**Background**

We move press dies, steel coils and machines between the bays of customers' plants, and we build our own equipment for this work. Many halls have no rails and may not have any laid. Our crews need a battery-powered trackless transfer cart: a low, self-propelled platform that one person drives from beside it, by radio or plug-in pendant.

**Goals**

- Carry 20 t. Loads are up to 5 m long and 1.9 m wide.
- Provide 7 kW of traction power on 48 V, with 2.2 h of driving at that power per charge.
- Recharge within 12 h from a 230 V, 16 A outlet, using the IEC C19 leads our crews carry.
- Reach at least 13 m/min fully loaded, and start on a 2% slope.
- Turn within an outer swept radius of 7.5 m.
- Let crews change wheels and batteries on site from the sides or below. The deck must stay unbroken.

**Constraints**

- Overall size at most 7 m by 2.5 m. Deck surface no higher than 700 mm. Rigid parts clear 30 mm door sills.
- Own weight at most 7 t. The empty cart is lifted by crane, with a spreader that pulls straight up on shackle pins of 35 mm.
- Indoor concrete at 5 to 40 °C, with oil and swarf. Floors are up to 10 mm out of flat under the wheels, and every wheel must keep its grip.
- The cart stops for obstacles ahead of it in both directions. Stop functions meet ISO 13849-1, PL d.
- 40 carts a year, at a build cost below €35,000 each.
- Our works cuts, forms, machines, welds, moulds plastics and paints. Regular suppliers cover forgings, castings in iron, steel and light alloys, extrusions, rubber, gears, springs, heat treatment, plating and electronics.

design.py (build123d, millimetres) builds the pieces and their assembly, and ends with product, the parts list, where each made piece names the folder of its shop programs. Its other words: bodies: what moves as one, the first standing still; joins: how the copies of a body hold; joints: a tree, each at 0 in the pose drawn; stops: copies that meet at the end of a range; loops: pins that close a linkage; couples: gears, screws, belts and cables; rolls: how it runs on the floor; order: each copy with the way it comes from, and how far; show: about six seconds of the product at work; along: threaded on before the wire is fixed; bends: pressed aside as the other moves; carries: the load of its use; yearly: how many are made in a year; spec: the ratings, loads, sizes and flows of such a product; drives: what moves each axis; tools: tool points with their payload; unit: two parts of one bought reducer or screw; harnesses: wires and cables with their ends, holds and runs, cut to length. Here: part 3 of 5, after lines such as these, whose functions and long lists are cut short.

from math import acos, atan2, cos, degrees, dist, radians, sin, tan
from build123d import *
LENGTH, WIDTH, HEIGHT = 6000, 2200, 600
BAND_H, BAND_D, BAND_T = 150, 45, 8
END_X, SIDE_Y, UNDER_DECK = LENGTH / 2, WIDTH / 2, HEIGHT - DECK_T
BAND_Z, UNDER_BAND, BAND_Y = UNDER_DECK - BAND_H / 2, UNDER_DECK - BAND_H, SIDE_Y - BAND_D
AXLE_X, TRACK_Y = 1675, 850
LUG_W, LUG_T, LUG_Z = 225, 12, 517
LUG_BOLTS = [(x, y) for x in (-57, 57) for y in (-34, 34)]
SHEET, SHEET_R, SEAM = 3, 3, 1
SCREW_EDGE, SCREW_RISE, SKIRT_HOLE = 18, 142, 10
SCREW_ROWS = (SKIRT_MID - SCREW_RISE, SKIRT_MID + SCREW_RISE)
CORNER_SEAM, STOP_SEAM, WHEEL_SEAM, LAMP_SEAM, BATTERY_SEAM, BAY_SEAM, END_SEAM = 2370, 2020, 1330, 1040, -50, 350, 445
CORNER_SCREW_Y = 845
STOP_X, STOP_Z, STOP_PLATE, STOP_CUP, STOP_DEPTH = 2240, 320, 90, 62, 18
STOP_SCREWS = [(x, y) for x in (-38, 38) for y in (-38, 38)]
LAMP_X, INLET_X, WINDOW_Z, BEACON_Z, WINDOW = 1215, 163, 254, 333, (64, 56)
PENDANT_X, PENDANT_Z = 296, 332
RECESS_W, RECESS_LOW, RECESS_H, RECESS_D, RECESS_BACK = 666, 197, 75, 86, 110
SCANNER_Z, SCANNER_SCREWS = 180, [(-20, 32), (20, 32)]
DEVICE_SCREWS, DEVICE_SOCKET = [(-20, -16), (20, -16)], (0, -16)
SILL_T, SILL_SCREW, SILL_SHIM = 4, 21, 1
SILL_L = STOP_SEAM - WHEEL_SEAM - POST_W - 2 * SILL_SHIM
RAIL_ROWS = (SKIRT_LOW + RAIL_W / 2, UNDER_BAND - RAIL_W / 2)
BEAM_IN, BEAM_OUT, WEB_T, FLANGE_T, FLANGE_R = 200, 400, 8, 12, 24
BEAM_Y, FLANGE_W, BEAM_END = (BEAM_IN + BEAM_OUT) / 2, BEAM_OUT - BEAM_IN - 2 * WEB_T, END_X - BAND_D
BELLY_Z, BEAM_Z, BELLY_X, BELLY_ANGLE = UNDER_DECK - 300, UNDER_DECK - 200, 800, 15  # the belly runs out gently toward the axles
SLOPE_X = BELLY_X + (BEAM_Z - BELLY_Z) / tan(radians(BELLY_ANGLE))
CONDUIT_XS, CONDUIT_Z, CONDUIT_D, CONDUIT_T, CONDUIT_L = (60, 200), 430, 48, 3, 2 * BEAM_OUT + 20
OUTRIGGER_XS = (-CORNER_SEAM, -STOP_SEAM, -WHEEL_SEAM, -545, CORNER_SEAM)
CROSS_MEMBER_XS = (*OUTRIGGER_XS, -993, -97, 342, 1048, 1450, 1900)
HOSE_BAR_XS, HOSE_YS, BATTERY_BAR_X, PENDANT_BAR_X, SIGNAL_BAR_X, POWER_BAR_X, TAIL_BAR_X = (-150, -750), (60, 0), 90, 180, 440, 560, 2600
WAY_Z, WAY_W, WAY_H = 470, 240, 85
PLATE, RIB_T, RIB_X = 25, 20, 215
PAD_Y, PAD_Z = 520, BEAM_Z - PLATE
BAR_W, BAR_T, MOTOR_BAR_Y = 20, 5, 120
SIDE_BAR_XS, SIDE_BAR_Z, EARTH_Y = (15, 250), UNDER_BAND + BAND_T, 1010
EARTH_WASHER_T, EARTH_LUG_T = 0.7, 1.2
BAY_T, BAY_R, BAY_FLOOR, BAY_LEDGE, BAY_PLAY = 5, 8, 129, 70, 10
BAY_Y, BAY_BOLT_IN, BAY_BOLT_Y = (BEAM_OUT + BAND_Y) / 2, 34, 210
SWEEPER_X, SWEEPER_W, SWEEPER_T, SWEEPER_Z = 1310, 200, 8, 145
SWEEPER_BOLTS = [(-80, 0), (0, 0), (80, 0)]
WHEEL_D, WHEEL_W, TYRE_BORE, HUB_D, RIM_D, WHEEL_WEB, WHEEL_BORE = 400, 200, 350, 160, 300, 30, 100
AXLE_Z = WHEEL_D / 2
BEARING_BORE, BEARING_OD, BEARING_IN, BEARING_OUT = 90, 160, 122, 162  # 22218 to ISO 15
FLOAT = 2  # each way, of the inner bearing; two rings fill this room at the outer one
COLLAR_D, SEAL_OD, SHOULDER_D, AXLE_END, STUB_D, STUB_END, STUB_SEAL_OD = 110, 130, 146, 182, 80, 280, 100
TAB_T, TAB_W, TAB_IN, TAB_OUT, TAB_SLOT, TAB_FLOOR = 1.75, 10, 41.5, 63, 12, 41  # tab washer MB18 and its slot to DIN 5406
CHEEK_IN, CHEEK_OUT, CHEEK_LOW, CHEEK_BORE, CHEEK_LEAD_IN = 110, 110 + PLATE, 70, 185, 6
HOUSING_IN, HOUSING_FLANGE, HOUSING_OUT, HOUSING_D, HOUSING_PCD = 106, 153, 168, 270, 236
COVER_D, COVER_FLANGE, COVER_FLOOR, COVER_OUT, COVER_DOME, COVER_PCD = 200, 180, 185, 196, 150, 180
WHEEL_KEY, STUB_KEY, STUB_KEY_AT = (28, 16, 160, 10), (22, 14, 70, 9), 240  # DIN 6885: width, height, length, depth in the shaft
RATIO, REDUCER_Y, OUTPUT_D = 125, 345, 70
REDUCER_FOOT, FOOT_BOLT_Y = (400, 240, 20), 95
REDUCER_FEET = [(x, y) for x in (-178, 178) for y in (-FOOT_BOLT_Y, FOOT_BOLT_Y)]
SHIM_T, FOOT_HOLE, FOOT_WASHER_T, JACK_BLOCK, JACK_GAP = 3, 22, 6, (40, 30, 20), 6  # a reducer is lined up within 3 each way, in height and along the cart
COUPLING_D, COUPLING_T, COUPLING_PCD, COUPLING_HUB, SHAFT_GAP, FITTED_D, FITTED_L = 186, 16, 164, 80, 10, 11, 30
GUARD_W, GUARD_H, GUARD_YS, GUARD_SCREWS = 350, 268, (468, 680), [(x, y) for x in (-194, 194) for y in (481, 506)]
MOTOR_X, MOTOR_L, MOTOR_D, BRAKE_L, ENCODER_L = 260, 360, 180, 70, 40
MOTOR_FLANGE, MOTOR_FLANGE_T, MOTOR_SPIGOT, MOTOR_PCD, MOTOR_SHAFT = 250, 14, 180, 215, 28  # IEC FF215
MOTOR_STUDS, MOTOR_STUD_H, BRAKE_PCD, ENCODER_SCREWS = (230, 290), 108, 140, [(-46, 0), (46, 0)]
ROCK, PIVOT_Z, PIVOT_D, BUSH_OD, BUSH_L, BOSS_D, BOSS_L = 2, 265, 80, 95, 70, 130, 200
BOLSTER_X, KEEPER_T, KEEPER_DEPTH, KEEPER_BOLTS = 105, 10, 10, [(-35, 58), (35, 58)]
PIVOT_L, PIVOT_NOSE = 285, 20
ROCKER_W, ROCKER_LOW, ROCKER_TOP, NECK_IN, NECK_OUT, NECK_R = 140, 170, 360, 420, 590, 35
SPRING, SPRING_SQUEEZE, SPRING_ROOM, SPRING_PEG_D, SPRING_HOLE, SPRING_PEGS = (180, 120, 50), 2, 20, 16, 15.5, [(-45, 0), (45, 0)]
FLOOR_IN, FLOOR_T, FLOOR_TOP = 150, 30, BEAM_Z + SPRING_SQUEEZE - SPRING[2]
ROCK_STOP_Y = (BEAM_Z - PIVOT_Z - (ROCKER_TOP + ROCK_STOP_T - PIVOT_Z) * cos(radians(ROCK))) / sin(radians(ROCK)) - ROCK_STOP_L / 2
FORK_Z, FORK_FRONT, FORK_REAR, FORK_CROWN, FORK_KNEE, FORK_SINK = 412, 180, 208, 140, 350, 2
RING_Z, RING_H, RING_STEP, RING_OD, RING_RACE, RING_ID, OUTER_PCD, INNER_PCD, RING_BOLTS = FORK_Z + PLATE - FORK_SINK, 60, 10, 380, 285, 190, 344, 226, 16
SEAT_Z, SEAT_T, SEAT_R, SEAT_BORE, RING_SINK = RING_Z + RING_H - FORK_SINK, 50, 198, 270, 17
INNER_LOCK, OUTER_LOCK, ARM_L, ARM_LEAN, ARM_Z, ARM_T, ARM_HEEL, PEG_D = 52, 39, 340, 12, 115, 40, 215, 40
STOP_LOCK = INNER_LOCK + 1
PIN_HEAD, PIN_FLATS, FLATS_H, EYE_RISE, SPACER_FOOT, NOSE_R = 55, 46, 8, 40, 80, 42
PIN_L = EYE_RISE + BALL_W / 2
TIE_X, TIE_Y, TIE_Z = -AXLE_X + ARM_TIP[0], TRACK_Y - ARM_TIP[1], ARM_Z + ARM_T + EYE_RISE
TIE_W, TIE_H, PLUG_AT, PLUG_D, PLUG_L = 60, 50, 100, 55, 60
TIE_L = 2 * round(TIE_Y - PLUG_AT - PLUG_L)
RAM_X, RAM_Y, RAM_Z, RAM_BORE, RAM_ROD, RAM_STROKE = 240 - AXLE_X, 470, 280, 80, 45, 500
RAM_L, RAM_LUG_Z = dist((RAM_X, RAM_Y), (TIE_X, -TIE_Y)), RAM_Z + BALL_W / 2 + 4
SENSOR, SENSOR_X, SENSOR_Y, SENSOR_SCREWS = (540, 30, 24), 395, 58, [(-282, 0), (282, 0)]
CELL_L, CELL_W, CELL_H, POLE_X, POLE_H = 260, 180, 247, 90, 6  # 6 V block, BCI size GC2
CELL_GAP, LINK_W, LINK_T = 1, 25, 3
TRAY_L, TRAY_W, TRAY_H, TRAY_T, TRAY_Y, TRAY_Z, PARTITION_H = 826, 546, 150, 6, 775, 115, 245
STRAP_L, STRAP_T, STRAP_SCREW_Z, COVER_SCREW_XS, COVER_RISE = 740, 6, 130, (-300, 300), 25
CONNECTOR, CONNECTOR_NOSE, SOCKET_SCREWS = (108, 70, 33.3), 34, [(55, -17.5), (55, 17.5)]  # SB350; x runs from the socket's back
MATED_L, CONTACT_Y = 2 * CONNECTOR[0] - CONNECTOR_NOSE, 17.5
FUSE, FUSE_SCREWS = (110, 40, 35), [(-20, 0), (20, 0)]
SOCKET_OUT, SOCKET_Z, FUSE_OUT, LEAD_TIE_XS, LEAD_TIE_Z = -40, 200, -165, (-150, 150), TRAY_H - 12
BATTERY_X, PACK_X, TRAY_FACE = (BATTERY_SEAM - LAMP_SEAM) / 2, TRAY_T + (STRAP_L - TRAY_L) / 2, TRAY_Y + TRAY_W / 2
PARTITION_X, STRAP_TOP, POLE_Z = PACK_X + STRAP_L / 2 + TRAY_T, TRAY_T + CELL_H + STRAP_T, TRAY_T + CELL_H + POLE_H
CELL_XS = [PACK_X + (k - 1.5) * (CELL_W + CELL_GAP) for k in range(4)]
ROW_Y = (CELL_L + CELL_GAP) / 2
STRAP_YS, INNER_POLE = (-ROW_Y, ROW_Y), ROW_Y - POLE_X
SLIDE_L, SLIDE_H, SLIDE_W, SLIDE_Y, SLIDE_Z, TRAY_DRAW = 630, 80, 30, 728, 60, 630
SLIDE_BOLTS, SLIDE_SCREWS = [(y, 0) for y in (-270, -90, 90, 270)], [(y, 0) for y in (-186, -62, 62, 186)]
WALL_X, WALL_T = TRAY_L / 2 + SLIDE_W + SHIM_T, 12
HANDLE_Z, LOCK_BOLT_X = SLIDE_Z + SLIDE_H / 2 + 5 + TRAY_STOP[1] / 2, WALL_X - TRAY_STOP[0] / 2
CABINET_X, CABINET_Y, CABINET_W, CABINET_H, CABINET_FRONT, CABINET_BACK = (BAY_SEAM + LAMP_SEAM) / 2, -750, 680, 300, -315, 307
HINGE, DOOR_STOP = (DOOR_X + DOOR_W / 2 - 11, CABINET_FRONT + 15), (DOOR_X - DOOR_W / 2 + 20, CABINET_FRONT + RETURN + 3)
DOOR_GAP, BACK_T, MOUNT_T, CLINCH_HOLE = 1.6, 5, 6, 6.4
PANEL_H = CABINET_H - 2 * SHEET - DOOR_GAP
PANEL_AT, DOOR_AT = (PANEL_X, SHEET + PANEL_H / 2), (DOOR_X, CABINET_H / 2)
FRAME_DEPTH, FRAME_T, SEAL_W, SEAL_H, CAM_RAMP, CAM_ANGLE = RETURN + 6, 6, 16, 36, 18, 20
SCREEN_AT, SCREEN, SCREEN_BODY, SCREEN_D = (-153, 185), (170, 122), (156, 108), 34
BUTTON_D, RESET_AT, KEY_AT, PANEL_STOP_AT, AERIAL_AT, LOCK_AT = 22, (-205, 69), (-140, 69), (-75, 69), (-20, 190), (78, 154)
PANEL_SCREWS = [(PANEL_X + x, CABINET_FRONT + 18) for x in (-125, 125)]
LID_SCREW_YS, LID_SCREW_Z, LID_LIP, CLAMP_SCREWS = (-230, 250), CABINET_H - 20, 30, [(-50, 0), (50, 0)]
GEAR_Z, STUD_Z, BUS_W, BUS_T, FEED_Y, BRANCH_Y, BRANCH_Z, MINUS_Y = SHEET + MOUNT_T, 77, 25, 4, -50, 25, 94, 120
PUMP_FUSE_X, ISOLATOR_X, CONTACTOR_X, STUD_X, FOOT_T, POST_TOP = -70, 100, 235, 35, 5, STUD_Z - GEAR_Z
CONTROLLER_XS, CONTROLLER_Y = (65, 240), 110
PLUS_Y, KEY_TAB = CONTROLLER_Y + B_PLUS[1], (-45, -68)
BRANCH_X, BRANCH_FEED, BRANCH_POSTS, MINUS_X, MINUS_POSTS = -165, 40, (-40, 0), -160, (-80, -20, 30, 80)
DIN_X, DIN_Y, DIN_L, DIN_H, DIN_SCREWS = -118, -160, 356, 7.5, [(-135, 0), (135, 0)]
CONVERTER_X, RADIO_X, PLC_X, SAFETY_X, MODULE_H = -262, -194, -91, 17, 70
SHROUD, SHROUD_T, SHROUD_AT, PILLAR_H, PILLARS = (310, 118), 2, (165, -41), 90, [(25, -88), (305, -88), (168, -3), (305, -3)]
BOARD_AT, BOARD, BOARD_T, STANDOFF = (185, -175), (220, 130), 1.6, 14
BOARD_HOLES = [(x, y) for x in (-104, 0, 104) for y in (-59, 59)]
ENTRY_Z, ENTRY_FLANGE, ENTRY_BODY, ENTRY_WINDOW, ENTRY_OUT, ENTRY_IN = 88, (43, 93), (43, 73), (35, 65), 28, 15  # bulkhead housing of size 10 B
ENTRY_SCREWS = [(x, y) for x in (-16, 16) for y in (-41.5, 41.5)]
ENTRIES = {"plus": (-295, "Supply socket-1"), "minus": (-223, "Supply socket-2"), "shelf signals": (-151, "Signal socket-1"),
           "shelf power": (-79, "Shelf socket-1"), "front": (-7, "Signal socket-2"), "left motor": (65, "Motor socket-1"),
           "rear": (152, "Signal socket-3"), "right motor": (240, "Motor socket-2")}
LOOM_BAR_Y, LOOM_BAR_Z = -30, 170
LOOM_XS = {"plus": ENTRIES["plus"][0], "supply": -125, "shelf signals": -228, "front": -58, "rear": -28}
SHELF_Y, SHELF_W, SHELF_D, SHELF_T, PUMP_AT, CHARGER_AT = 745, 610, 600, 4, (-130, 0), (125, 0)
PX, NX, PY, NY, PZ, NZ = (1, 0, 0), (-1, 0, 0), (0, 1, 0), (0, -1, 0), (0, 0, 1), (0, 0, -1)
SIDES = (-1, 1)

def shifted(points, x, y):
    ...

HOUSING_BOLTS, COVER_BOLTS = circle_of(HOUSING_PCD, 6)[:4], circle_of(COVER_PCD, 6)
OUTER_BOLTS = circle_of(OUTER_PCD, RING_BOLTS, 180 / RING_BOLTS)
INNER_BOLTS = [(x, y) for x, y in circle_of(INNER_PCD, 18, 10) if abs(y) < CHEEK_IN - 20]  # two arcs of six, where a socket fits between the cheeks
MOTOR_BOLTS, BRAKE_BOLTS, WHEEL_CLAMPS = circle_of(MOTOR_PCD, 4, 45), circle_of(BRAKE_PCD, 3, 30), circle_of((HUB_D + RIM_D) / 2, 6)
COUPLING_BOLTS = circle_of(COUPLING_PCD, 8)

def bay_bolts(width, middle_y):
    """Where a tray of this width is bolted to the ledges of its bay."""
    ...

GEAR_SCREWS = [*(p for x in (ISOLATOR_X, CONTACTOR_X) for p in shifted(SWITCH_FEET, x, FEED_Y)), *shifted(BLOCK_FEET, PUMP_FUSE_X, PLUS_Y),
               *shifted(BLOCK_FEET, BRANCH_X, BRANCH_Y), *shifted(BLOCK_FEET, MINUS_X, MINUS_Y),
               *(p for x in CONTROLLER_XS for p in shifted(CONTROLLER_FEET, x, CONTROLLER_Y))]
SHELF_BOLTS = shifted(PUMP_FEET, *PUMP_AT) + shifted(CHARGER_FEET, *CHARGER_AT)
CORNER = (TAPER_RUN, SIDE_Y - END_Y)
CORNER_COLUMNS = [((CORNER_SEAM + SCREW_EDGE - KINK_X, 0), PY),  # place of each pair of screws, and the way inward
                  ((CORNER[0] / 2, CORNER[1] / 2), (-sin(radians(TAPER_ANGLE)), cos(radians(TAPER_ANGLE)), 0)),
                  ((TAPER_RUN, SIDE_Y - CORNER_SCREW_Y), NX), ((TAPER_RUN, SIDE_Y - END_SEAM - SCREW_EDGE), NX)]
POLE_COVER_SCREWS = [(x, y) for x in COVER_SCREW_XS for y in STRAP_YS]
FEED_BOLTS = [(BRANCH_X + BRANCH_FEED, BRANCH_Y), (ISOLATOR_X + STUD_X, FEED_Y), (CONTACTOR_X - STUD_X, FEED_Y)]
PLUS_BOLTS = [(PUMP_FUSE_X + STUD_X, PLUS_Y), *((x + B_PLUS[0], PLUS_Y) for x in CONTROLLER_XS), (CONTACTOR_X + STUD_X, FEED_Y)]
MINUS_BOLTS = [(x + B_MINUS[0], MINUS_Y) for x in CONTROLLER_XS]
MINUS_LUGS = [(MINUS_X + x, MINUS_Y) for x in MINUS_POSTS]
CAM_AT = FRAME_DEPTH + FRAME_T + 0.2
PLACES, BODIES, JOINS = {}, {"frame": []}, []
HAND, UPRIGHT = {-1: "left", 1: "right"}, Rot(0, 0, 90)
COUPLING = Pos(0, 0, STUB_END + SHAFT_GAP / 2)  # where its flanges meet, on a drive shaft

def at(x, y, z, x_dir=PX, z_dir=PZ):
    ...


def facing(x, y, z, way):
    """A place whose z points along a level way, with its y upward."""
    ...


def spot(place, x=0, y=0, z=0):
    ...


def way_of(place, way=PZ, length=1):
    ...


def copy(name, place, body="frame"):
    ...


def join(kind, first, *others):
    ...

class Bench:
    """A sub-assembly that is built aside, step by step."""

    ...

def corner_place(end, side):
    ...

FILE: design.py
def weld_beams(frame, deck):
    """Both box beams and what lies between them; gives their outer webs and bottom flanges."""
    inner, outer, soles = {}, {}, {}
    for side in SIDES:
        beam = Bench(f"{HAND[side]} beam")
        top = beam.one("Beam top flange", at(0, side * BEAM_Y, UNDER_DECK - FLANGE_T))
        inner[side] = beam.one("Beam web", facing(0, side * (BEAM_IN + WEB_T / 2) + WEB_T / 2, 0, NY), (0, -side, 0), weld=[top])
        for x in (20 - BEAM_END, -AXLE_X - SPRING[1] / 3, -AXLE_X + SPRING[1] / 3, *OUTRIGGER_XS, AXLE_X, BEAM_END - 20):
            beam.one("Beam diaphragm", facing(x - WEB_T / 2, side * BEAM_Y, (BEAM_Z + UNDER_DECK) / 2, PX), (0, side, 0), 200, weld=[top, inner[side]])
        soles[side] = beam.one("Beam bottom flange", at(0, side * BEAM_Y, BELLY_Z), (0, side, 0), 200, weld=[inner[side]])
        outer[side] = beam.one("Beam web", facing(0, side * (BEAM_OUT - WEB_T / 2) + WEB_T / 2, 0, NY), (0, side, 0), weld=[top, soles[side]])
        frame.take(beam, NZ)
        join("weld", deck, inner[side], outer[side])
    for x in CROSS_MEMBER_XS:
        frame.one("Cross member", facing(x - FLANGE_T / 2, 0, 0, PX), NZ, 310, weld=[deck, *inner.values()])
    for x in (-BOLSTER_X - PLATE, BOLSTER_X):
        frame.one("Bolster", facing(x - AXLE_X, 0, 0, PX), NZ, 310, weld=[deck, *inner.values(), *soles.values()])
    for x in CONDUIT_XS:
        frame.one("Conduit", facing(x, 0, CONDUIT_Z, PY), PY, 1600, weld=outer.values())
    frame.one("Trunk bar", at(0, 0, WAY_Z), PX, LENGTH, weld=[f"Cross member-{k + 1}" for k in range(len(CROSS_MEMBER_XS))])
    return outer, soles


def jack_places(side):
    """Where the four jack screws bear on a reducer's foot, with z away from it."""
    return [facing(AXLE_X + end * REDUCER_FOOT[0] / 2, side * REDUCER_Y + edge * FOOT_BOLT_Y, PAD_Z - JACK_BLOCK[1] / 2, (end, 0, 0))
            for end in SIDES for edge in SIDES]


def weld_ribs(frame, deck, webs, soles):
    pad = frame.one("Drive pad", at(AXLE_X, 0, PAD_Z), NZ, 110, weld=soles.values())
    for side in SIDES:
        out, carriers = (0, side, 0), [deck, webs[side]]
        for x in OUTRIGGER_XS:
            frame.one("Outrigger", at(x - side * WEB_T / 2, side * BEAM_OUT, UNDER_DECK, (side, 0, 0)), out, 720, weld=carriers)
        bay = (CABINET_W if side < 0 else SHELF_W) / 2 + BAY_PLAY
        for end in SIDES:
            frame.one("Bay wall", at(CABINET_X + end * bay, side * BAY_Y, BAY_FLOOR, (-end, 0, 0)), out, 720, weld=carriers)
            wall = frame.one("Battery wall", facing(BATTERY_X + end * (WALL_X + WALL_T / 2) - side * WALL_T / 2, 0, 0, (side, 0, 0)), out, 720, weld=carriers)
            frame.one("Tray stop", facing(BATTERY_X + end * LOCK_BOLT_X, side * TRAY_FACE, TRAY_Z + HANDLE_Z, (0, -side, 0)), out, weld=[wall])
        for x in SIDE_BAR_XS:
            frame.one("Side bar", at(x, 0, SIDE_BAR_Z, out), out, 720, weld=[webs[side]])
        ribs = [frame.one("Drive rib", facing(AXLE_X + end * (RIB_X + RIB_T / 2) - side * RIB_T / 2, 0, 0, (side, 0, 0)), out, 720, weld=[*carriers, pad])
                for end in SIDES]
        for face in SIDES:
            frame.one("Drive cheek", facing(AXLE_X, side * TRACK_Y + face * CHEEK_IN, AXLE_Z, (0, face, 0)), NZ, 530, weld=[deck, *ribs])
        for place in jack_places(side):
            frame.one("Jack block", place * Pos(0, 0, JACK_GAP), NZ, 300, weld=[pad])
        sweeper = Bench(f"{HAND[side]} sweeper bracket")
        bracket = sweeper.one("Sweeper bracket", at(SWEEPER_X, side * TRACK_Y, SWEEPER_Z), weld=ribs[:1])
        sweeper.weld_nuts(bracket, facing(SWEEPER_X, side * TRACK_Y, SWEEPER_Z, PX), SWEEPER_BOLTS, BAY_T)
        frame.take(sweeper, NZ, 210)
        frame.one("Short bar", at(AXLE_X, side * MOTOR_BAR_Y, PAD_Z - BAR_T), NZ, 300, weld=[pad])
    for x in (-STOP_X, -LAMP_X, LAMP_X, STOP_X):
        frame.one("Cross bar", at(x, 0, BEAM_Z - BAR_T, PY), NZ, 330, weld=soles.values())
    bars = [frame.one("Short bar", at(x, 0, (BEAM_Z if x > SLOPE_X else BELLY_Z) - BAR_T, PY), NZ, 330, weld=soles.values())
            for x in (*HOSE_BAR_XS, BATTERY_BAR_X, PENDANT_BAR_X, SIGNAL_BAR_X, POWER_BAR_X, TAIL_BAR_X)]
    for y in HOSE_YS:
        frame.one("Short bar", at(sum(HOSE_BAR_XS) / 2, y, BELLY_Z - 2 * BAR_T), NZ, 330, weld=bars[:2])


def weld_band(frame, deck, webs):
    """The band all round, with the posts, rails and hangers under it."""
    sides, ends = {}, {}
    for n, side in enumerate(SIDES):
        def wall(x, depth, z=0):
            return facing(x, side * (SIDE_Y - depth), z, (0, -side, 0))
        bench = Bench(f"{HAND[side]} band")
        sides[side] = bench.one("Side band", wall(0, 0, BAND_Z))
        for end in SIDES:
            bench.one("Lug backing", wall(end * AXLE_X, BAND_T, LUG_Z), (0, -side, 0), weld=[sides[side]])
        frame.take(bench, (0, side, 0))
        count = len(OUTRIGGER_XS)
        join("weld", sides[side], deck, *(f"Outrigger-{n * count + k + 1}" for k in range(count)),
             *(f"{name}-{2 * n + k}" for name in ("Drive rib", "Side bar") for k in (1, 2)))
        posts = [("Seam post", x) for x in (-CORNER_SEAM, -LAMP_SEAM, BATTERY_SEAM, CORNER_SEAM)]
        posts += [("Wheel post", end * x) for end in SIDES for x in (WHEEL_SEAM, STOP_SEAM)]
        posts += [("Seam post", BAY_SEAM), ("Seam post", LAMP_SEAM)] if side > 0 else [("Narrow post", BAY_SEAM - SCREW_EDGE), ("Narrow post", LAMP_SEAM + SCREW_EDGE)]
        under = [(name, wall(x, SHEET) * UPRIGHT) for name, x in posts] + [("Wheel rail", wall(end * AXLE_X, SHEET, RAIL_ROWS[1])) for end in SIDES]
        under += [("Side hanger", wall(end * LAMP_X, BAND_D, WINDOW_Z)) for end in SIDES] + [("Inlet hanger", wall(INLET_X, BAND_D, WINDOW_Z))] * (side < 0)
        for name, place in under:
            frame.one(name, place, NZ, 380, weld=[sides[side]])
    for end in SIDES:
        def wall(y, depth, z=0):
            return facing(end * (END_X - depth), y, z, (-end, 0, 0))
        ends[end] = frame.one("End band", wall(0, 0, BAND_Z), (end, 0, 0), weld=[deck, *webs.values()])
        under = [(name, wall(side * y, SHEET) * UPRIGHT) for side in SIDES for name, y in (("Seam post", END_SEAM), ("Narrow post", CORNER_SCREW_Y))]
        for name, place in [*under, ("End rail", wall(0, SHEET, RAIL_ROWS[1])), ("End hanger", wall(0, BAND_D, BEACON_Z))]:
            frame.one(name, place, NZ, 380, weld=[ends[end]])
        for side in SIDES:
            corner, (middle, inward) = corner_place(end, side), CORNER_COLUMNS[1]
            (x, y, _), inward = spot(corner, *middle), way_of(corner, inward)
            taper = frame.one("Taper band", at(x, y, BAND_Z, way_of(corner, (*CORNER, 0)), inward), [-v for v in inward], weld=[deck, sides[side], ends[end]])
            frame.one("Narrow post", facing(x, y, 0, inward) * Pos(0, 0, SHEET) * UPRIGHT, NZ, 380, weld=[taper])


def fit_wheel(bench, axle, body, carrier, driven=False):
    """Builds a wheel set complete on the bench and raises it into its cheeks; eight bolts free it again. The axle's z points inboard."""
    inboard, outboard = way_of(axle), way_of(axle, NZ)
    ends = ((axle, driven, "inner"), (axle * Rot(0, 180, 0), False, "outer"))
    wheel = Bench(f"{body} with tyre", body)
    core = wheel.one("Wheel core", axle)
    join("overmould", wheel.one("Tyre", axle, in_place="poured"), core)
    shaft = Bench(f"{body} set", carrier)
    journals = shaft.one("Drive shaft" if driven else "Steered axle", axle, body=body)
    shaft.one("Wheel key", axle * at(WHEEL_BORE / 2 - WHEEL_KEY[3], 0, 0, PZ, PX), way_of(axle, PX), body=body)
    shaft.take(wheel, outboard, 300)
    shaft.one("Axle spacer", axle * Rot(0, 180, 0), outboard, 90, body)
    for place, through, name in ends:
        out, keyed = way_of(place), at(*spot(place, z=BEARING_OUT), way_of(axle, PX), way_of(place))
        housing = Bench(f"{body} {name} housing", carrier)
        seat = housing.one("Bearing housing", place)
        join("press", housing.one("Hub seal", place, out, 70), seat)
        shaft.take(housing, out, 190)
        if name == "outer":
            shaft.one("Locating ring", place * Pos(0, 0, BEARING_IN - FLOAT), out, 70)
        rings = shaft.put([copy("Bearing outer ring", place, carrier), copy("Bearing inner ring", place, body)], out, 170)
        join("press", rings[1], journals)
        if name == "outer":
            shaft.one("Locating ring", place * Pos(0, 0, BEARING_OUT), out)
        shaft.one("Tab washer", keyed, out, 130, body)
        shaft.one("Axle nut", keyed * Pos(0, 0, TAB_T), out, 130, body)
        if through:
            cover = Bench(f"{body} cover", carrier)
            lid = cover.one("Through cover", place)
            join("press", cover.one("Shaft seal", place, out), lid)
            shaft.take(cover, out, 130)
        else:
            shaft.one("Blind cover", place, out)
        shaft.screws("Bolt M8x25", place, COVER_BOLTS, COVER_FLANGE, 40)
    if driven:
        shaft.one("Coupling key", axle * at(STUB_D / 2 - STUB_KEY[3], 0, STUB_KEY_AT, PZ, PX), way_of(axle, PX), body=body)
        join("press", shaft.one("Gear coupling", axle * COUPLING * Rot(180, 0, 0), inboard, 90, body), journals)  # shrunk on hot
    bench.take(shaft, NZ, 420)
    for place, _, _ in ends:
        bench.round_axle("Bolt M16x40", place, HOUSING_BOLTS, HOUSING_FLANGE, 42, carrier)

def motor_place(side, z=0):
    return facing(AXLE_X + MOTOR_X + z, side * REDUCER_Y, AXLE_Z, PX)


def fit_drive(cart, side):
    wheel, rotor, inboard = f"{HAND[side]} drive wheel", f"{HAND[side]} rotor", (0, -side, 0)
    axle = facing(AXLE_X, side * TRACK_Y, AXLE_Z, inboard)
    motor, brake, encoder = (motor_place(side, z) for z in (0, MOTOR_L, MOTOR_L + BRAKE_L))
    unit = Bench(f"{HAND[side]} gear motor")
    output = copy("Reducer output", axle * Pos(0, 0, TRACK_Y - REDUCER_Y) * Rot(180, 0, 0), wheel)
    unit.put([copy("Reducer case", at(AXLE_X, side * REDUCER_Y, AXLE_Z)), copy("Reducer input", motor, rotor), output])
    join("press", unit.one("Reducer coupling", axle * COUPLING, (0, side, 0), 90, wheel), output)
    unit.put([copy("Motor stator", motor), copy("Motor rotor", motor, rotor)], PX, 70)
    unit.screws("Bolt M12x30", motor, MOTOR_BOLTS, MOTOR_FLANGE_T, 35)
    unit.put([copy("Brake body", brake), copy("Brake disc", brake, rotor)], PX, 110)
    unit.screws("Screw M8x80", brake, BRAKE_BOLTS, BRAKE_L, 90)
    unit.put([copy("Encoder body", encoder), copy("Encoder hub", encoder, rotor)], PX)
    unit.screws("Screw M4x10", encoder, ENCODER_SCREWS, 3)
    feet = at(AXLE_X, side * REDUCER_Y, PAD_Z, PX, NZ)
    cart.screws("Foot shim", feet, REDUCER_FEET)
    cart.take(unit, NZ, 380)
    cart.screws("Foot washer", feet, REDUCER_FEET, SHIM_T + REDUCER_FOOT[2])
    cart.screws("Bolt M16x50", feet, REDUCER_FEET, SHIM_T + REDUCER_FOOT[2] + FOOT_WASHER_T, 55)
    fit_wheel(cart, axle, wheel, cart.body, driven=True)
    for place in jack_places(side):  # shims and jack screws are set until a dial gauge across the flanges reads under 0.1
        cart.one("Jack screw", place * Pos(0, 0, 40), path=[way_of(place, PZ, 70), [0, place.position.Y - side * REDUCER_Y, 0], [0, 0, -380]])
    cart.round_axle("Fitted bolt", axle * COUPLING, COUPLING_BOLTS, COUPLING_T, 52, wheel)
    cart.round_axle("Nut M10", axle * COUPLING * Rot(180, 0, 0), COUPLING_BOLTS, COUPLING_T, 25, wheel)
    guard = at(AXLE_X, 0, PAD_Z, (side, 0, 0))
    cart.one("Coupling guard", guard, NZ, 320)
    cart.screws("Screw M8x12", guard * Rot(0, 180, 0), GUARD_SCREWS, SHEET)
    blade = facing(SWEEPER_X, side * TRACK_Y, SWEEPER_Z, NX)
    cart.one("Sweeper blade", blade, NZ, 180)
    cart.one("Sweeper strip", blade * Pos(0, 0, SWEEPER_T), NZ, 180)
    cart.screws("Bolt M8x25", blade, SWEEPER_BOLTS, SWEEPER_T + SHEET, 30)


BARREL = at(RAM_X, RAM_Y, RAM_Z, (TIE_X - RAM_X, -TIE_Y - RAM_Y, 0))
RAM_SENSOR = BARREL * at(SENSOR_X, SENSOR_Y, 0, PX, PY)


def weld_rocking_beam():
    beam = Bench("steered axle", "rocking beam")
    sole = beam.one("Rocker sole", at(-AXLE_X, 0, ROCKER_LOW, PY))
    webs = [beam.one("Rocker web", facing(end * ROCKER_W / 2 - AXLE_X, 0, 0, (end, 0, 0)), (end, 0, 0), weld=[sole]) for end in SIDES]
    boss = beam.one("Pivot boss", facing(-AXLE_X, 0, PIVOT_Z, PX), PX, 220, weld=webs)
    seats = {side: at(-AXLE_X, side * BEAM_Y, FLOOR_TOP - FLOOR_T, (0, side, 0)) for side in SIDES}
    floors = {side: beam.one("Spring floor", seats[side], PZ, 200, weld=webs) for side in SIDES}
    beam.one("Rocker top", at(-AXLE_X, 0, ROCKER_TOP - RIB_T, PY), PZ, 170, weld=[*webs, *floors.values()])
    beam.one("Ram bracket", at(RAM_X, RAM_Y, RAM_Z + EYE_RISE), PX, weld=webs[1:])
    peg = spot(Rot(0, 0, STOP_LOCK), 215, ARM_HEEL + PEG_D / 2)
    for side in SIDES:
        beam.one("Rocker neck", at(-AXLE_X, side * NECK_IN, (FLOOR_TOP + SEAT_Z) / 2, PZ, (0, side, 0)), PZ, 170, weld=[*webs, floors[side]])
        end = beam.one("Rocker end", at(-AXLE_X, side * NECK_OUT, (ROCKER_LOW + RIB_T + SEAT_Z) / 2, PZ, (0, -side, 0)), (0, side, 0), weld=[*webs, sole])
        beam.one("Ring seat", at(-AXLE_X, side * TRACK_Y, SEAT_Z, (-side, 0, 0)), PZ, weld=[*webs, end])
        beam.one("Steering stop", at(peg[0] - AXLE_X, side * (TRACK_Y - peg[1]), ARM_Z), NZ, weld=[sole])
        for web, x in zip(webs, SIDES):
            beam.one("Rocker stop", at(x * (ROCKER_W + RIB_T) / 2 - AXLE_X, side * ROCK_STOP_Y, ROCKER_TOP, PY), PZ, 150, weld=[web])
    for end in SIDES:
        join("press", beam.one("Pivot bush", facing(end * BOSS_L / 2 - AXLE_X, 0, PIVOT_Z, (end, 0, 0)), (end, 0, 0), 80), boss)
    for side in SIDES:
        for peg in beam.screws("Spring peg", seats[side], SPRING_PEGS, travel=70):
            join("press", peg, floors[side])
        beam.one("Side spring", seats[side] * Pos(0, 0, FLOOR_T), PZ)
    return beam


def build_steered_axle():
    beam = weld_rocking_beam()
    for side in SIDES:
        fork, y = Bench(f"{HAND[side]} swivel unit", f"{HAND[side]} fork"), side * TRACK_Y
        plate = fork.one("Fork plate", at(-AXLE_X, y, FORK_Z))
        cheeks = [fork.one("Fork cheek", facing(-AXLE_X, y + face, AXLE_Z, NY), NZ, weld=[plate]) for face in (-CHEEK_IN, CHEEK_OUT)]
        back = fork.one("Fork back", facing(FORK_REAR - AXLE_X, y, 0, PX), PX, weld=[plate, *cheeks])
        fork.one("Steering arm", at(-AXLE_X, y, ARM_Z + ARM_T * (side > 0), PX, (0, 0, -side)), PX, weld=[back, *cheeks])
        if side < 0:
            fork.one("Ram lug", at(-AXLE_X, y, RAM_LUG_Z), PX, weld=[back])
        # Both rings are bolted from below, class 10.9; the inner bolts are reached with the wheel set let down.
        ring_place = at(-AXLE_X, y, RING_Z)
        below = ring_place * Rot(180, 0, 0)
        beam.put([copy("Slewing inner ring", ring_place, fork.body), copy("Slewing outer ring", ring_place, beam.body)], NZ)
        beam.screws("Screw M16x70", below, OUTER_BOLTS, -RING_STEP - RING_SINK, 90)
        beam.take(fork, NZ, 500)
        beam.screws("Bolt M16x50", below, INNER_BOLTS, PLATE - FORK_SINK, 60, fork.body)
        fit_wheel(beam, facing(-AXLE_X, y, AXLE_Z, (0, -side, 0)), f"{HAND[side]} steered wheel", fork.body)

    tie = Bench("tie rod with ends", "tie rod")
    tube = tie.one("Tie rod", at(TIE_X, 0, TIE_Z - TIE_H / 2, PY))
    for side in SIDES:
        tie.one("Tie rod plug", facing(TIE_X, side * TIE_L / 2, TIE_Z, (0, side, 0)), (0, side, 0), weld=[tube])
    for side in SIDES:
        tie.one("Rod end nut", facing(TIE_X, side * (TIE_L / 2 + PLUG_L), TIE_Z, (0, side, 0)), (0, side, 0))
        eye = at(TIE_X, side * TIE_Y, TIE_Z, (0, -side, 0))
        tie.put([copy("Rod end", eye, tie.body), copy("Rod end ball", eye, f"{HAND[side]} fork")], (0, side, 0), 80)
    beam.take(tie, PX, 220)
    left, right = (at(TIE_X, side * TIE_Y, TIE_Z - EYE_RISE) for side in SIDES)
    anchor = at(RAM_X, RAM_Y, RAM_Z + EYE_RISE, PX, NZ)
    balls = [copy("Cylinder ball", at(TIE_X, -TIE_Y, RAM_Z), "left fork"), copy("Cylinder ball", BARREL, beam.body)]
    beam.put([copy("Cylinder barrel", BARREL, "barrel"), copy("Cylinder rod", BARREL, "piston rod"), *balls], PX, 220)
    beam.one("Steering sensor", RAM_SENSOR, PX, body="barrel")
    beam.screws("Screw M6x12", RAM_SENSOR, SENSOR_SCREWS, SHEET, body="barrel")
    beam.one("Ram spacer", left * Pos(0, 0, PIN_L), PX, 90, "left fork")
    for pin, place, body in (("Ram pin", left, "left fork"), ("Link pin", right, "right fork"), ("Link pin", anchor, beam.body)):
        beam.one("Pin spacer", place, PX, 100, body)
        beam.one(pin, place, way_of(place), 270, body)
        beam.one("Washer M24", place * Pos(0, 0, -ARM_T - 5), way_of(place, NZ), 40, body)
        beam.one("Nut M24", place * Pos(0, 0, -ARM_T - 5) * Rot(180, 0, 0), way_of(place, NZ), 40, body)
    return beam


def fit_steered_axle(cart):
    """A clamp round each box beam squeezes the side spring while the pin goes in."""
    cart.take(build_steered_axle(), NZ, 570)
    face = facing(-AXLE_X - BOLSTER_X - PLATE, 0, PIVOT_Z, NX)
    cart.one("Pivot pin", face * Pos(0, 0, PIVOT_NOSE) * Rot(0, 180, 0), path=[[-PIVOT_L, 0, 0], [0, 0, -320]])
    cart.one("Keeper plate", face, path=[[0, 0, 15], [-40, 0, 0], [0, 0, -380]])
    cart.screws("Bolt M12x30", face, KEEPER_BOLTS, KEEPER_T, 45)
    cart.screws("Grease nipple", face, [(0, 0)], PIVOT_NOSE)


def slide_in(cart, bench, place, width):
    """Pushes a tray into its bay from the side and bolts it from below."""
    y = place.position.Y
    cart.take(bench, PY if y > 0 else NY, 720)
    cart.screws("Bolt M8x20", at(place.position.X, y, BAY_FLOOR, NX, NZ), bay_bolts(width, y), BAY_T)


def tray_place(side):
    return at(BATTERY_X, side * TRAY_Y, TRAY_Z)


def on_partition(side, out, z):
    """A place on the rear face of a tray's partition, with x pointing out of the cart."""
    return tray_place(side) * at(PARTITION_X, side * out, z, (0, side, 0), PX)


def battery_socket(side):
    return on_partition(side, SOCKET_OUT, SOCKET_Z)


def battery_fuse(side):
    return on_partition(side, FUSE_OUT, SOCKET_Z + CONTACT_Y)


def weld_tray(tray, side):
    place, out = tray_place(side), (0, side, 0)
    pan_copy = tray.one("Battery tray", place)
    tray.one("Tray partition", place * facing(PARTITION_X - TRAY_T * (side > 0), 0, 0, (side, 0, 0)), PZ, TRAY_H, weld=[pan_copy])
    tray.one("Tray handle", place * facing(0, side * TRAY_W / 2, HANDLE_Z, out), out, weld=[pan_copy])
    return pan_copy


def fit_battery(cart, side):
    """Two rows of four blocks in series, joined at both ends: 24 V and 400 Ah, with minus at the front and plus at the rear."""
    tray, place, out = Bench(f"{HAND[side]} battery"), tray_place(side), (0, side, 0)
    pan_copy, pack = weld_tray(tray, side), place * Pos(PACK_X, 0)
    slides = [facing(BATTERY_X + end * (WALL_X - SHIM_T), side * SLIDE_Y, TRAY_Z + SLIDE_Z, (-end, 0, 0)) for end in SIDES]
    for slide in slides:
        tray.put([copy("Slide rail", slide), copy("Slide runner", slide)], way_of(slide, NZ))
        tray.screws("Screw M8x16", slide, SLIDE_SCREWS, SLIDE_W + TRAY_T)
    for cell in tray.many("Cell", [place * at(x, row * ROW_Y, TRAY_T, (0, row * (-1) ** k, 0)) for k, x in enumerate(CELL_XS) for row in SIDES], PZ, 250):
        join("rests", cell, pan_copy)
    tray.many("Cell strap", [pack * at(0, y, STRAP_TOP, PX, NZ) for y in STRAP_YS], PZ, 200)
    for end in SIDES:
        tray.screws("Screw M6x12", pack * facing(end * (STRAP_L / 2 + TRAY_T), 0, STRAP_SCREW_Z, (end, 0, 0)), [(y, 0) for y in STRAP_YS])
    tray.many("Cell link", [place * Pos((a + b) / 2, row * (ROW_Y + (-1) ** k * POLE_X), POLE_Z)
                            for k, (a, b) in enumerate(zip(CELL_XS, CELL_XS[1:])) for row in SIDES], PZ)
    tray.many("Row link", [place * at(x, 0, POLE_Z, PY) for x in (CELL_XS[0], CELL_XS[-1])], PZ)
    tray.screws("Bolt M8x16", place, [(x, y + end * POLE_X) for x in CELL_XS for y in STRAP_YS for end in SIDES], POLE_Z + LINK_T)
    tray.one("Main fuse", battery_fuse(side), PX, 110)
    tray.screws("Screw M6x40", battery_fuse(side), FUSE_SCREWS, FUSE[2], 50)
    socket = tray.one("Battery socket", battery_socket(side), PX, 110)
    tray.screws("Screw M6x40", battery_socket(side), SOCKET_SCREWS, CONNECTOR[2], 50)
    tray.screws("Cover pillar", pack, POLE_COVER_SCREWS, STRAP_TOP)
    tray.one("Pole cover", pack * Pos(0, 0, STRAP_TOP + COVER_RISE), PZ)
    tray.screws("Screw M6x12", pack, POLE_COVER_SCREWS, STRAP_TOP + COVER_RISE + SHEET)
    cart.take(tray, out, 720)
    for slide in slides:
        behind = slide * Rot(0, 180, 0)
        cart.many("Slide shim", [behind * Pos(*point) for point in SLIDE_BOLTS], NZ, 80)
        cart.screws("Bolt M8x25", behind, SLIDE_BOLTS, SHIM_T + WALL_T, 30)
    cart.screws("Bolt M12x30", place * facing(0, side * TRAY_W / 2, HANDLE_Z, out), [(end * LOCK_BOLT_X, 0) for end in SIDES], TRAY_T, 35)
    plug = cart.one("Battery plug", battery_socket(side), out, 320)
    join("press", plug, socket)  # held by the detent of its contacts


SHELF = at(CABINET_X, SHELF_Y, BAY_FLOOR)
PUMP, CHARGER = SHELF * Pos(*PUMP_AT, SHELF_T), SHELF * Pos(*CHARGER_AT, SHELF_T)
CABINET = at(CABINET_X, CABINET_Y, BAY_FLOOR)


def fit_shelf(cart):
    shelf = Bench("shelf with pump and charger")
    sheet = shelf.one("Shelf", SHELF)
    shelf.weld_nuts(sheet, SHELF, bay_bolts(SHELF_W, SHELF_Y), SHELF_T)
    shelf.weld_nuts(sheet, SHELF * Rot(180, 0, 0), SHELF_BOLTS)
    shelf.put([copy("Power unit", PUMP), copy("Charger", CHARGER)], PZ)
    shelf.screws("Bolt M8x20", SHELF, SHELF_BOLTS, SHELF_T + FOOT_T)
    slide_in(cart, shelf, SHELF, SHELF_W)


def front(point):
    """A place on the cabinet's front, with z outward."""
    return CABINET * facing(point[0], CABINET_FRONT, point[1], NY)


FRONT_MIDDLE = front((0, CABINET_H / 2))


def fit_button(bench, name, place):
    bench.one(name, place, way_of(place))
    bench.one("Key block" if name == "Key switch" else "Contact block", place * Pos(0, 0, -SHEET), way_of(place, NZ))


def build_control_panel():
    panel, screen = Bench("control panel with fittings"), front(SCREEN_AT)
    sheet = panel.one("Control panel", front(PANEL_AT) * Rot(0, 180, 0))
    panel.clinch_nuts(sheet, [CABINET * Pos(x, y, 2 * SHEET) for x, y in PANEL_SCREWS], PY)
    panel.put([copy("Screen case", screen), copy("Screen glass", screen * Pos(0, 0, 4))], NY)
    panel.one("Screen clamp", screen * Pos(0, 0, -SCREEN_D - SHEET), PY)
    panel.screws("Screw M4x10", screen * Rot(0, 180, 0), CLAMP_SCREWS, SCREEN_D + SHEET)
    for name, point in (("Reset button", RESET_AT), ("Key switch", KEY_AT), ("Stop button", PANEL_STOP_AT)):
        fit_button(panel, name, front(point))
    panel.one("Aerial", front(AERIAL_AT), NY)
    panel.screws("Nut M6", front(AERIAL_AT) * Rot(0, 180, 0), [(0, 0)], SHEET, 50)
    join("glue", panel.one("Panel seal", FRONT_MIDDLE, PY), sheet)
    return panel


def build_door():
    door, lock = Bench("door with lock", "door"), front(LOCK_AT)
    sheet = door.one("Cabinet door", front(DOOR_AT) * Rot(0, 180, 0))
    door.put([copy("Lock body", lock, "door"), copy("Lock spindle", lock, "latch")], NY)
    door.one("Panel nut", lock * Pos(0, 0, -SHEET - 5), PY)
    join("glue", door.one("Door seal", FRONT_MIDDLE, PY), sheet)
    return door


def entry_place(name):
    """Where a socket sits on the cabinet's back, below the box beam, with z outward."""
    return CABINET * facing(ENTRIES[name][0], CABINET_BACK + BACK_T, ENTRY_Z, PY)


def fit_cabinet(cart):
    """The lid is set in sealant. Every cable ends at a socket in the back, so the box slides in and out bare; it is plugged up from below."""
    box = Bench("cabinet")
    shell = box.one("Cabinet shell", CABINET)
    box.one("Cabinet back", CABINET * facing(0, CABINET_BACK + BACK_T, 0, NY), PY, weld=[shell])
    box.one("Mounting plate", CABINET * Pos(0, 0, SHEET), PZ, CABINET_H, weld=[shell])
    box.one("Loom bar", CABINET * Pos(0, LOOM_BAR_Y, LOOM_BAR_Z), PZ, 140, weld=[shell])
    box.one("Cabinet frame", FRONT_MIDDLE * Pos(0, 0, -FRAME_DEPTH - FRAME_T), NY, weld=[shell])
    box.weld_nuts(shell, CABINET, bay_bolts(CABINET_W, CABINET_Y), SHEET, CABINET_H)
    for standoff in box.many("Standoff", [CABINET * Pos(*p) for p in shifted(BOARD_HOLES, *BOARD_AT)], NZ):
        join("press", standoff, shell)
    for point in (HINGE, DOOR_STOP):
        join("press", box.one("Door pin", CABINET * Pos(*point), NZ), shell)
    box.one("Door washer", CABINET * Pos(*HINGE, SHEET), PZ, CABINET_H)
    gear = [("Minus block", MINUS_X, MINUS_Y), *(("Motor controller", x, CONTROLLER_Y) for x in CONTROLLER_XS), ("Pump fuse", PUMP_FUSE_X, PLUS_Y),
            ("Fuse block", BRANCH_X, BRANCH_Y)]
    box.put([copy(name, CABINET * Pos(x, y, GEAR_Z)) for name, x, y in gear], PZ, CABINET_H)
    box.put([copy(name, CABINET * Pos(x, FEED_Y, GEAR_Z)) for name, x in (("Isolator", ISOLATOR_X), ("Contactor", CONTACTOR_X))],
            path=[[0, 0, 20], [0, -60, 0], [0, 0, CABINET_H]])
    box.screws("Screw M5x10", CABINET, GEAR_SCREWS, GEAR_Z + FOOT_T, CABINET_H)
    box.put([copy(name, CABINET * Pos(0, 0, STUD_Z)) for name in ("Feed bar", "Plus bar", "Minus bar")], path=[[0, 0, 60], [0, 60, 0], [0, 0, CABINET_H]])
    box.screws("Bolt M8x16", CABINET, FEED_BOLTS + PLUS_BOLTS + MINUS_BOLTS, STUD_Z + BUS_T)
    box.screws("Lug bolt M8x16", CABINET, MINUS_LUGS, STUD_Z + BUS_T + 2)
    rail = box.one("DIN rail", CABINET * Pos(DIN_X, DIN_Y, GEAR_Z), PZ, CABINET_H)
    box.screws("Screw M5x6", CABINET * Pos(DIN_X, DIN_Y), DIN_SCREWS, GEAR_Z + 1)
    for name, x in (("Converter", CONVERTER_X), ("Radio receiver", RADIO_X), ("Logic controller", PLC_X), ("Safety relay", SAFETY_X)):
        join("snap", box.one(name, CABINET * Pos(x, DIN_Y, GEAR_Z + DIN_H), PZ, CABINET_H), rail)
    box.one("Relay board", CABINET * Pos(*BOARD_AT, STANDOFF), PZ, CABINET_H)
    box.screws("Screw M3x8", CABINET * Pos(*BOARD_AT), BOARD_HOLES, STANDOFF + BOARD_T)
    for name, (_, socket) in ENTRIES.items():
        box.one(socket.split("-")[0], entry_place(name), PY)
        box.screws("Screw M4x10", entry_place(name), ENTRY_SCREWS, FOOT_T)
    box.screws("Shroud pillar", CABINET, PILLARS, GEAR_Z, CABINET_H)
    box.one("Shroud", CABINET * Pos(0, 0, GEAR_Z + PILLAR_H), path=[[0, 0, 40], [0, 90, 0], [0, 0, CABINET_H]])
    box.screws("Screw M5x8", CABINET, PILLARS, GEAR_Z + PILLAR_H + SHROUD_T)
    box.take(build_door(), path=[[0, 0, 12], [0, -80, 0]])
    cam = front(LOCK_AT) * Pos(0, 0, -CAM_AT - SHEET)
    box.one("Lock cam", cam, body="latch", path=[[0, 15, 0], [0, 0, CABINET_H]])
    box.screws("Screw M5x8", cam * Rot(0, 180, 0), [(0, 0)], body="latch")
    lid = Bench("lid with pin")
    sheet = lid.one("Cabinet lid", CABINET * Pos(0, 0, CABINET_H))
    for pin in lid.many("Door pin", [CABINET * at(*point, CABINET_H, PX, NZ) for point in (HINGE, *PANEL_SCREWS)], PZ):
        join("press", pin, sheet)
    for end in SIDES:
        lid.clinch_nuts(sheet, [CABINET * facing(end * (CABINET_W / 2 - 2 * SHEET), y, LID_SCREW_Z, (-end, 0, 0)) for y in LID_SCREW_YS], NZ)
    box.take(lid, PZ)
    for end in SIDES:
        box.screws("Screw M5x8", CABINET * facing(end * CABINET_W / 2, 0, LID_SCREW_Z, (end, 0, 0)), [(end * y, 0) for y in LID_SCREW_YS])
    slide_in(cart, box, CABINET, CABINET_W)


def fit_control_panel(cart):
    """Goes on before the last skirts, and comes off for work on the switchgear behind it."""
    hook = {"at": spot(CABINET, *PANEL_SCREWS[0], PANEL_H + SHEET / 2), "axis": list(NX), "angle": 7}
    cart.take(build_control_panel(), turn=hook, path=[[0, 0, -10], [0, -120, 0]])
    cart.screws("Screw M5x8", CABINET * Rot(180, 0, 0), [(x, -y) for x, y in PANEL_SCREWS])


def on_side(side, x, z=0, depth=0):
    """A place on a long side, with z outward."""
    return facing(x, side * (SIDE_Y - depth), z, (0, side, 0))


def on_end(end, z=0, depth=0):
    return facing(end * (END_X - depth), 0, z, (end, 0, 0))


EARTH = at(SIDE_BAR_XS[1], -EARTH_Y, SIDE_BAR_Z, PX, NZ)  # kept free of paint


def fit_lamps(cart):
    upright = Pos(0, -8, 20) * Rot(-90, 0, 0)
    devices = [("Lamp base", "Lamp lens", on_side(side, end * LAMP_X, WINDOW_Z, BAND_D), upright) for end in SIDES for side in SIDES]
    devices += [("Beacon base", "Beacon lens", on_end(end, BEACON_Z, BAND_D), upright) for end in SIDES]
    for base, top, place, shift in [*devices, ("Inlet base", "Inlet cap", on_side(-1, INLET_X, WINDOW_Z, BAND_D), Pos())]:
        cart.put([copy(base, place), copy(top, place * shift)], way_of(place), 70)
        cart.screws("Screw M4x10", place * Rot(0, 180, 0), DEVICE_SCREWS, SHEET, 15)
    cart.screws("Earth lock washer", EARTH, [(0, 0)])
    cart.screws("Earth screw", EARTH, [(0, 0)], EARTH_WASHER_T + EARTH_LUG_T)


def skirt_screws(cart, place, width, more=()):
    cart.screws("Screw M8x12", place, [*((s * (width / 2 - SCREW_EDGE), z) for s in SIDES for z in SCREW_ROWS), *more])


def skirt_place(side, x, end=1):
    """A flat skirt whose own x points to that end of the cart."""
    return facing(x, side * (SIDE_Y - SHEET / 2) + end * SHEET / 2, 0, (0, -end, 0))


def fit_wired_skirts(cart):
    """The skirts that carry a scanner, a stop button or the pendant socket."""
    for end, name in zip(SIDES, ("front", "rear")):
        skirt, inward, wall = Bench(f"{name} skirt"), (-end, 0, 0), on_end(end) * Rot(0, 180, 0)
        sheet = skirt.one("End skirt", wall)
        floor = skirt.one("Recess floor", wall * Pos(0, RECESS_LOW) * Rot(90, 0, 0), inward, weld=[sheet])
        vee = skirt.one("Recess wall", wall * Pos(0, RECESS_LOW), inward, 90, weld=[floor])
        skirt.one("Recess roof", wall * Pos(0, RECESS_LOW + RECESS_H + SHEET) * Rot(90, 0, 0), inward, 90, weld=[sheet, vee])
        scanner = on_end(end, SCANNER_Z, RECESS_D)
        skirt.put([copy("Scanner base", scanner), copy("Scanner hood", scanner * Pos(0, 45, 40) * Rot(-90, 0, 0))], NZ, 170)
        skirt.screws("Screw M4x10", scanner * Rot(0, 180, 0), SCANNER_SCREWS, SHEET)
        cart.take(skirt, (end, 0, 0), 100)
        skirt_screws(cart, on_end(end), 2 * END_SEAM, [(0, RAIL_ROWS[1])])
        for side in SIDES:
            skirt, x, stop = Bench(f"{name} {HAND[side]} stop"), end * (CORNER_SEAM + STOP_SEAM) / 2, on_side(side, end * STOP_X, STOP_Z)
            skirt.one("Stop skirt", skirt_place(side, x, end))
            skirt.one("Stop box", stop, (0, side, 0))
            skirt.screws("Screw M3x6", stop, STOP_SCREWS, SHEET)
            fit_button(skirt, "Stop button", stop * Pos(0, 0, -STOP_DEPTH))
            cart.take(skirt, (0, side, 0), 90)
            skirt_screws(cart, on_side(side, x), CORNER_SEAM - STOP_SEAM)
    skirt, x, socket = Bench("inlet skirt with socket"), (BAY_SEAM + BATTERY_SEAM) / 2, on_side(-1, PENDANT_X, PENDANT_Z)
    skirt.one("Inlet skirt", skirt_place(-1, x))
    skirt.one("Pendant socket", socket, NY)
    skirt.one("Panel nut", socket * Pos(0, 0, -SHEET - 5), PY)
    skirt.one("Bridging plug", socket, NY)
    cart.take(skirt, NY)
    skirt_screws(cart, on_side(-1, x), BAY_SEAM - BATTERY_SEAM)


def close_skirts(cart):
    for side in SIDES:
        out = (0, side, 0)
        panels = [("Battery skirt", -LAMP_SEAM, BATTERY_SEAM, 1)]
        panels += [("Blank skirt", BATTERY_SEAM, BAY_SEAM, 1), ("Service skirt", BAY_SEAM, LAMP_SEAM, 1)] * (side > 0)
        for end in SIDES:
            sill = on_side(side, end * AXLE_X, RAIL_ROWS[0], SHEET) * Rot(0, 180, 0)
            bench = Bench(f"{'front' if end < 0 else 'rear'} {HAND[side]} sill")
            bar = bench.one("Sill", sill)
            bench.weld_nuts(bar, sill, [(0, 0)], SILL_T)
            legs = [sill * Pos(0, 0, SILL_SCREW) * Rot(0, turn, 0) * Pos(0, 0, -SILL_L / 2) for turn in (-90, 90)]
            for leg in legs:  # picked to suit the posts as welded, and stuck on so that they stay with their sill
                join("glue", bench.one("Sill shim", leg * Pos(0, 0, -SILL_SHIM), way_of(leg, NZ)), bar)
            cart.take(bench, out)
            for leg in legs:
                cart.screws("Screw M6x12", leg, [(0, 0)], SILL_T, 16)
            panels += [("Wheel skirt", WHEEL_SEAM, STOP_SEAM, end), ("Lamp skirt", LAMP_SEAM, WHEEL_SEAM, end)]
            corner = corner_place(end, side)
            cart.one("Corner skirt", corner, (end, side, 0), 200)
            for point, inward in CORNER_COLUMNS:
                cart.screws("Screw M8x12", corner * facing(*point, 0, [-v for v in inward]), [(0, -SCREW_RISE), (0, SCREW_RISE)])
            lug = on_side(side, end * AXLE_X, LUG_Z)
            cart.one("Lifting lug", lug, out)
            cart.screws("Bolt M20x45", lug, LUG_BOLTS, LUG_T, 50)
        for name, first, last, end in panels:
            x = end * (first + last) / 2
            cart.one(name, skirt_place(side, x, end), out)
            skirt_screws(cart, on_side(side, x), last - first)
            if name == "Wheel skirt":
                for screw, z in zip(("Screw M8x16", "Screw M8x12"), RAIL_ROWS):
                    cart.screws(screw, on_side(side, x), [(0, z)])


def build_cart():
    """Every screw without a lock nut gets medium thread locker; the bearings are packed with grease, and their covers set in sealant."""
    cart = Bench("cart")
    deck = cart.one("Deck", at(0, 0, UNDER_DECK))  # all welds are MAG seams; the frame is welded upside down
    webs, soles = weld_beams(cart, deck)
    weld_ribs(cart, deck, webs, soles)
    weld_band(cart, deck, webs)
    for side in SIDES:
        fit_drive(cart, side)
        bushes = cart.put([copy("Conduit bush", facing(x, side * CONDUIT_L / 2, CONDUIT_Z, (0, side, 0))) for x in CONDUIT_XS],
                          path=[[0, side * 30, 0], [0, 0, -460]])
        for n, bush in enumerate(bushes, 1):
            join("press", bush, f"Conduit-{n}")
    fit_lamps(cart)
    fit_steered_axle(cart)
    fit_cabinet(cart)
    fit_shelf(cart)
    for side in SIDES:
        fit_battery(cart, side)
    fit_wired_skirts(cart)
    fit_control_panel(cart)
    close_skirts(cart)
    return cart.steps


ORDER = build_cart()


# ---------------------------------------------------------------- wiring and hoses
# 48 V, 170 A: two trays of 24 V in series, each with its own 250 A fuse > isolator > contactor > plus bar > both motor controllers
#   (25 mm2 and 85 A to each motor) and the 80 A fuse of the power unit (57 A).
#   From the isolator also the fuse block: charger 50 A, and the key switch, 6 A. The key feeds the converter and the key input of each
#   motor controller, which precharges its capacitors from it; K1 closes the contactor only after both have reported that.
# 230 V, 14 A: inlet > the charger, which has its own fuse; the earth goes to the charger, and by a wire of its own to the frame.
# 24 V, 8 A: converter > J1 of the relay board > four fuses of 3 A: controls, sensors and lamps (+24V), and the three POWER feeds.
#   Each device is fed and read through the socket that it is listed under. The logic controller lights lamps and beacons by outputs of their own.
# Stop circuit: the safety relay always watches channels A and B of the five buttons in series (contacts 1-3 and 2-4), of the scanner that looks the
#   way of travel, and of the pendant socket, which only a released pendant or the bridging plug closes; and the switches on both brakes' hand
#   releases, in series (LEVERS), which open as a lever leaves its rest. The key has three places, radio - off - pendant, and comes out in each. Only
#   with BY_PENDANT on and BY_RADIO off are the radio's channels left out, and its commands with them; both on or both off is a stop. A reset
#   changes nothing in what is watched: it takes effect when the green button is let go, if all of this and the contactor's mirror contact are closed.
#   Each of the three outputs is two force-guided contacts in series: SAFE enables the motor controllers and feeds the valve, K1 (contactor) and
#   K3 (pump start); SAFE_L and SAFE_R feed the brakes through K2 and K4. Brake and contactor coils are clamped at 47 V, so that they let go quickly.

def channels(name):
    return [f"{name}_A", f"{name}_B"]


SUPPLY, CAN, TEST, MODES = ["+24V", "GND"], ["CANH", "CANL"], channels("TEST"), ["BY_RADIO", "BY_PENDANT"]
LIGHTS = {"beacon": ["BEACON", "GND"], "left lamp": ["LEFT", "GND"], "right lamp": ["RIGHT", "GND"]}

SOCKETS = {
    "J1": {"converter": ["24V_IN", "GND"]},
    "J2": {"scanner": [*SUPPLY, *channels("SCAN_F")], **LIGHTS, "left stop": channels("LOOP1"), "right stop": channels("LOOP2"), "angle": [*SUPPLY, "ANGLE"]},
    "J3": {"scanner": [*SUPPLY, *channels("SCAN_R")], **LIGHTS, "left stop": channels("LOOP2"), "right stop": channels("LOOP3"),
           "left brake": ["BRAKE_L", "GND", "TEST_A", "LEVER_L"], "right brake": ["BRAKE_R", "GND", "LEVER_L", "LEVERS"]},
    "J4": {"valve": ["SAFE", "STEER", "GND", "PUMP"], "interlock": ["+24V", "CHARGING"], "pendant": [*SUPPLY, *CAN, *TEST, *channels("PENDANT")]},
    "J5": {"screen": [*SUPPLY, *CAN], "stop": [*TEST, *channels("LOOP1")], "reset": ["+24V", "RESET"], "mode": ["+24V", *MODES]},
    "J6": {"logic bus": [*SUPPLY, *CAN],
           "logic": ["ANGLE", *channels("ENC_L"), *channels("ENC_R"), "SAFE", "CHARGING", "DO_MAIN", "DO_BRAKE", "DO_PUMP", "STEER", "LEFT", "RIGHT", "BEACON",
                     "AHEAD", "ASTERN"]},
    "J7": {"contactor": ["COIL", "GND", "+24V", "MIRROR"], "left controller": ["SAFE", "GND", *CAN], "right controller": ["SAFE", "GND", *CAN]},
    "J8": {"left encoder": [*SUPPLY, *channels("ENC_L")], "right encoder": [*SUPPLY, *channels("ENC_R")]},
    "J9": {"radio": [*SUPPLY, *CAN, *TEST, *channels("RADIO")]},
    "J10": {"safety inputs": [*SUPPLY, *TEST, *(net for name in ("LOOP3", "RADIO", "PENDANT", "SCAN_F", "SCAN_R") for net in channels(name))],
            "safety controls": ["RESET", "MIRROR", "AHEAD", "ASTERN", "LEVERS", *MODES]},
    "J11": {"safety outputs": ["POWER", "SAFE", "POWER_L", "SAFE_L", "POWER_R", "SAFE_R"]},
}
SCREENED = ("pendant", "screen", "logic bus", "radio", "left controller", "right controller", "left encoder", "right encoder")  # CAN runs at 125 kbit/s
M12_SENSORS, M12_PINS = ("scanner", "left encoder", "right encoder"), (1, 3, 4, 2)  # A-coded M12 to IEC 60947-5-2: plus, 0 V, first and second output
AMPS = {"24V_IN": 8, "POWER": 2.3, "SAFE": 1.1, "PUMP": 0.6, "COIL": 0.5, "BEACON": 0.2, "+24V": 0.3,
        **{f"{net}_{hand}": 1.7 for net in ("POWER", "SAFE", "BRAKE") for hand in "LR"}}
CUT_LENGTHS = {
    "Tray left plus": [470],
    "Tray left fused": [68],
    "Tray left minus": [475, 310, 475],
    "Tray right plus": [470],
    "Tray right fused": [68],
    "Tray right minus": [475, 310, 475],
    "Control supply": [200, 315, 245, 380, 250, 275],
    "Cabinet plus": [410, 350],
    "Cabinet minus": [171],
    "Cabinet motor left": [113, 113],
    "Cabinet motor right": [113, 113],
    "Cabinet shelf power": [170, 220, 205, 305],
    "Cabinet front": [345, 375],
    "Cabinet rear": [380, 350, 450],
    "Cabinet shelf signals": [465, 385],
    "Battery": [585, 1250, 545, 560, 555, 535, 134, 660],
    "Motor left": [705, 109, 550, 109, 285, 325],
    "Motor right": [710, 109, 550, 109, 285, 325],
    "Shelf power": [240, 155, 155, 410, 410, 510, 480],
    "Mains": [685, 1190, 165, 165, 280, 270],
    "Front": [610, 475, 415, 365, 340, 385, 465, 210, 365, 260, 300, 405, 305, 330, 385, 230, 295, 330, 385, 200, 300, 330, 385, 230, 295, 330, 385, 200, 320],
    "Rear": [600, 190, 250, 620, 125, 365, 260, 300, 400, 260, 330, 385, 230, 290, 330, 385, 200, 300, 325, 340, 260, 330, 385, 230, 285, 330, 385, 200, 295, 325, 340],
    "Shelf signals": [260, 310, 620, 555, 360, 690, 340],
    "Panel": [575, 510, 620, 730],
    "Safety": [345, 405],
    "Safety outputs": [340],
    "Logic": [415, 510],
    "Radio": [530],
    "Board supply": [480],
    "Drives": [215, 490, 320],
    "Aerial": [530],
    "Hose A": [965, 375, 375, 705],
    "Hose B": [1045, 375, 375, 720],
}
LAST_SOCKET = "Motor socket-2"


def on(copy_name, by, place, point, out, **more):
    return {"on": copy_name, "by": by, "at": spot(place, *point), "out": way_of(place, out), **more}


def lug(copy_name, place, point, out, row=PZ, **more):
    return on(copy_name, "ring M8", place, point, out, row=way_of(place, row), fitted_in_place=True, **more)


def cabinet_lug(copy_name, point, out=PY):
    """Bolted while the cabinet is open on the bench."""
    return lug(copy_name, CABINET, point, out, after=LAST_SOCKET)


def tie(copy_name, point, along):
    return {"tie": copy_name, "at": list(point), "along": list(along)}


def bar_tie(x, y, drop=4):
    """A cable tie under the bar that crosses the frame at x."""
    name, k, place = next((name, k, place) for name in ("Cross bar", "Short bar") for k, place in enumerate(PLACES[name], 1) if abs(place.position.X - x) < 1)
    return tie(f"{name}-{k}", (x, y, place.position.Z - drop), PY)


def side_tie(k, y, drop, shift=0):
    return tie(f"Side bar-{k + (3 if y > 0 else 1)}", (SIDE_BAR_XS[k] + shift, y, SIDE_BAR_Z - drop), PY)


def trunk_tie(x):
    return tie("Trunk bar-1", (x, 0, WAY_Z + BAR_T + (10 if CABINET_X < x < STOP_X else 6)), PX)  # the rear loom is thickest there


def loom_tie(name):
    return tie("Loom bar-1", spot(CABINET, LOOM_XS[name], LOOM_BAR_Y, LOOM_BAR_Z + BAR_T + (7 if name == "supply" else 8)), PY)
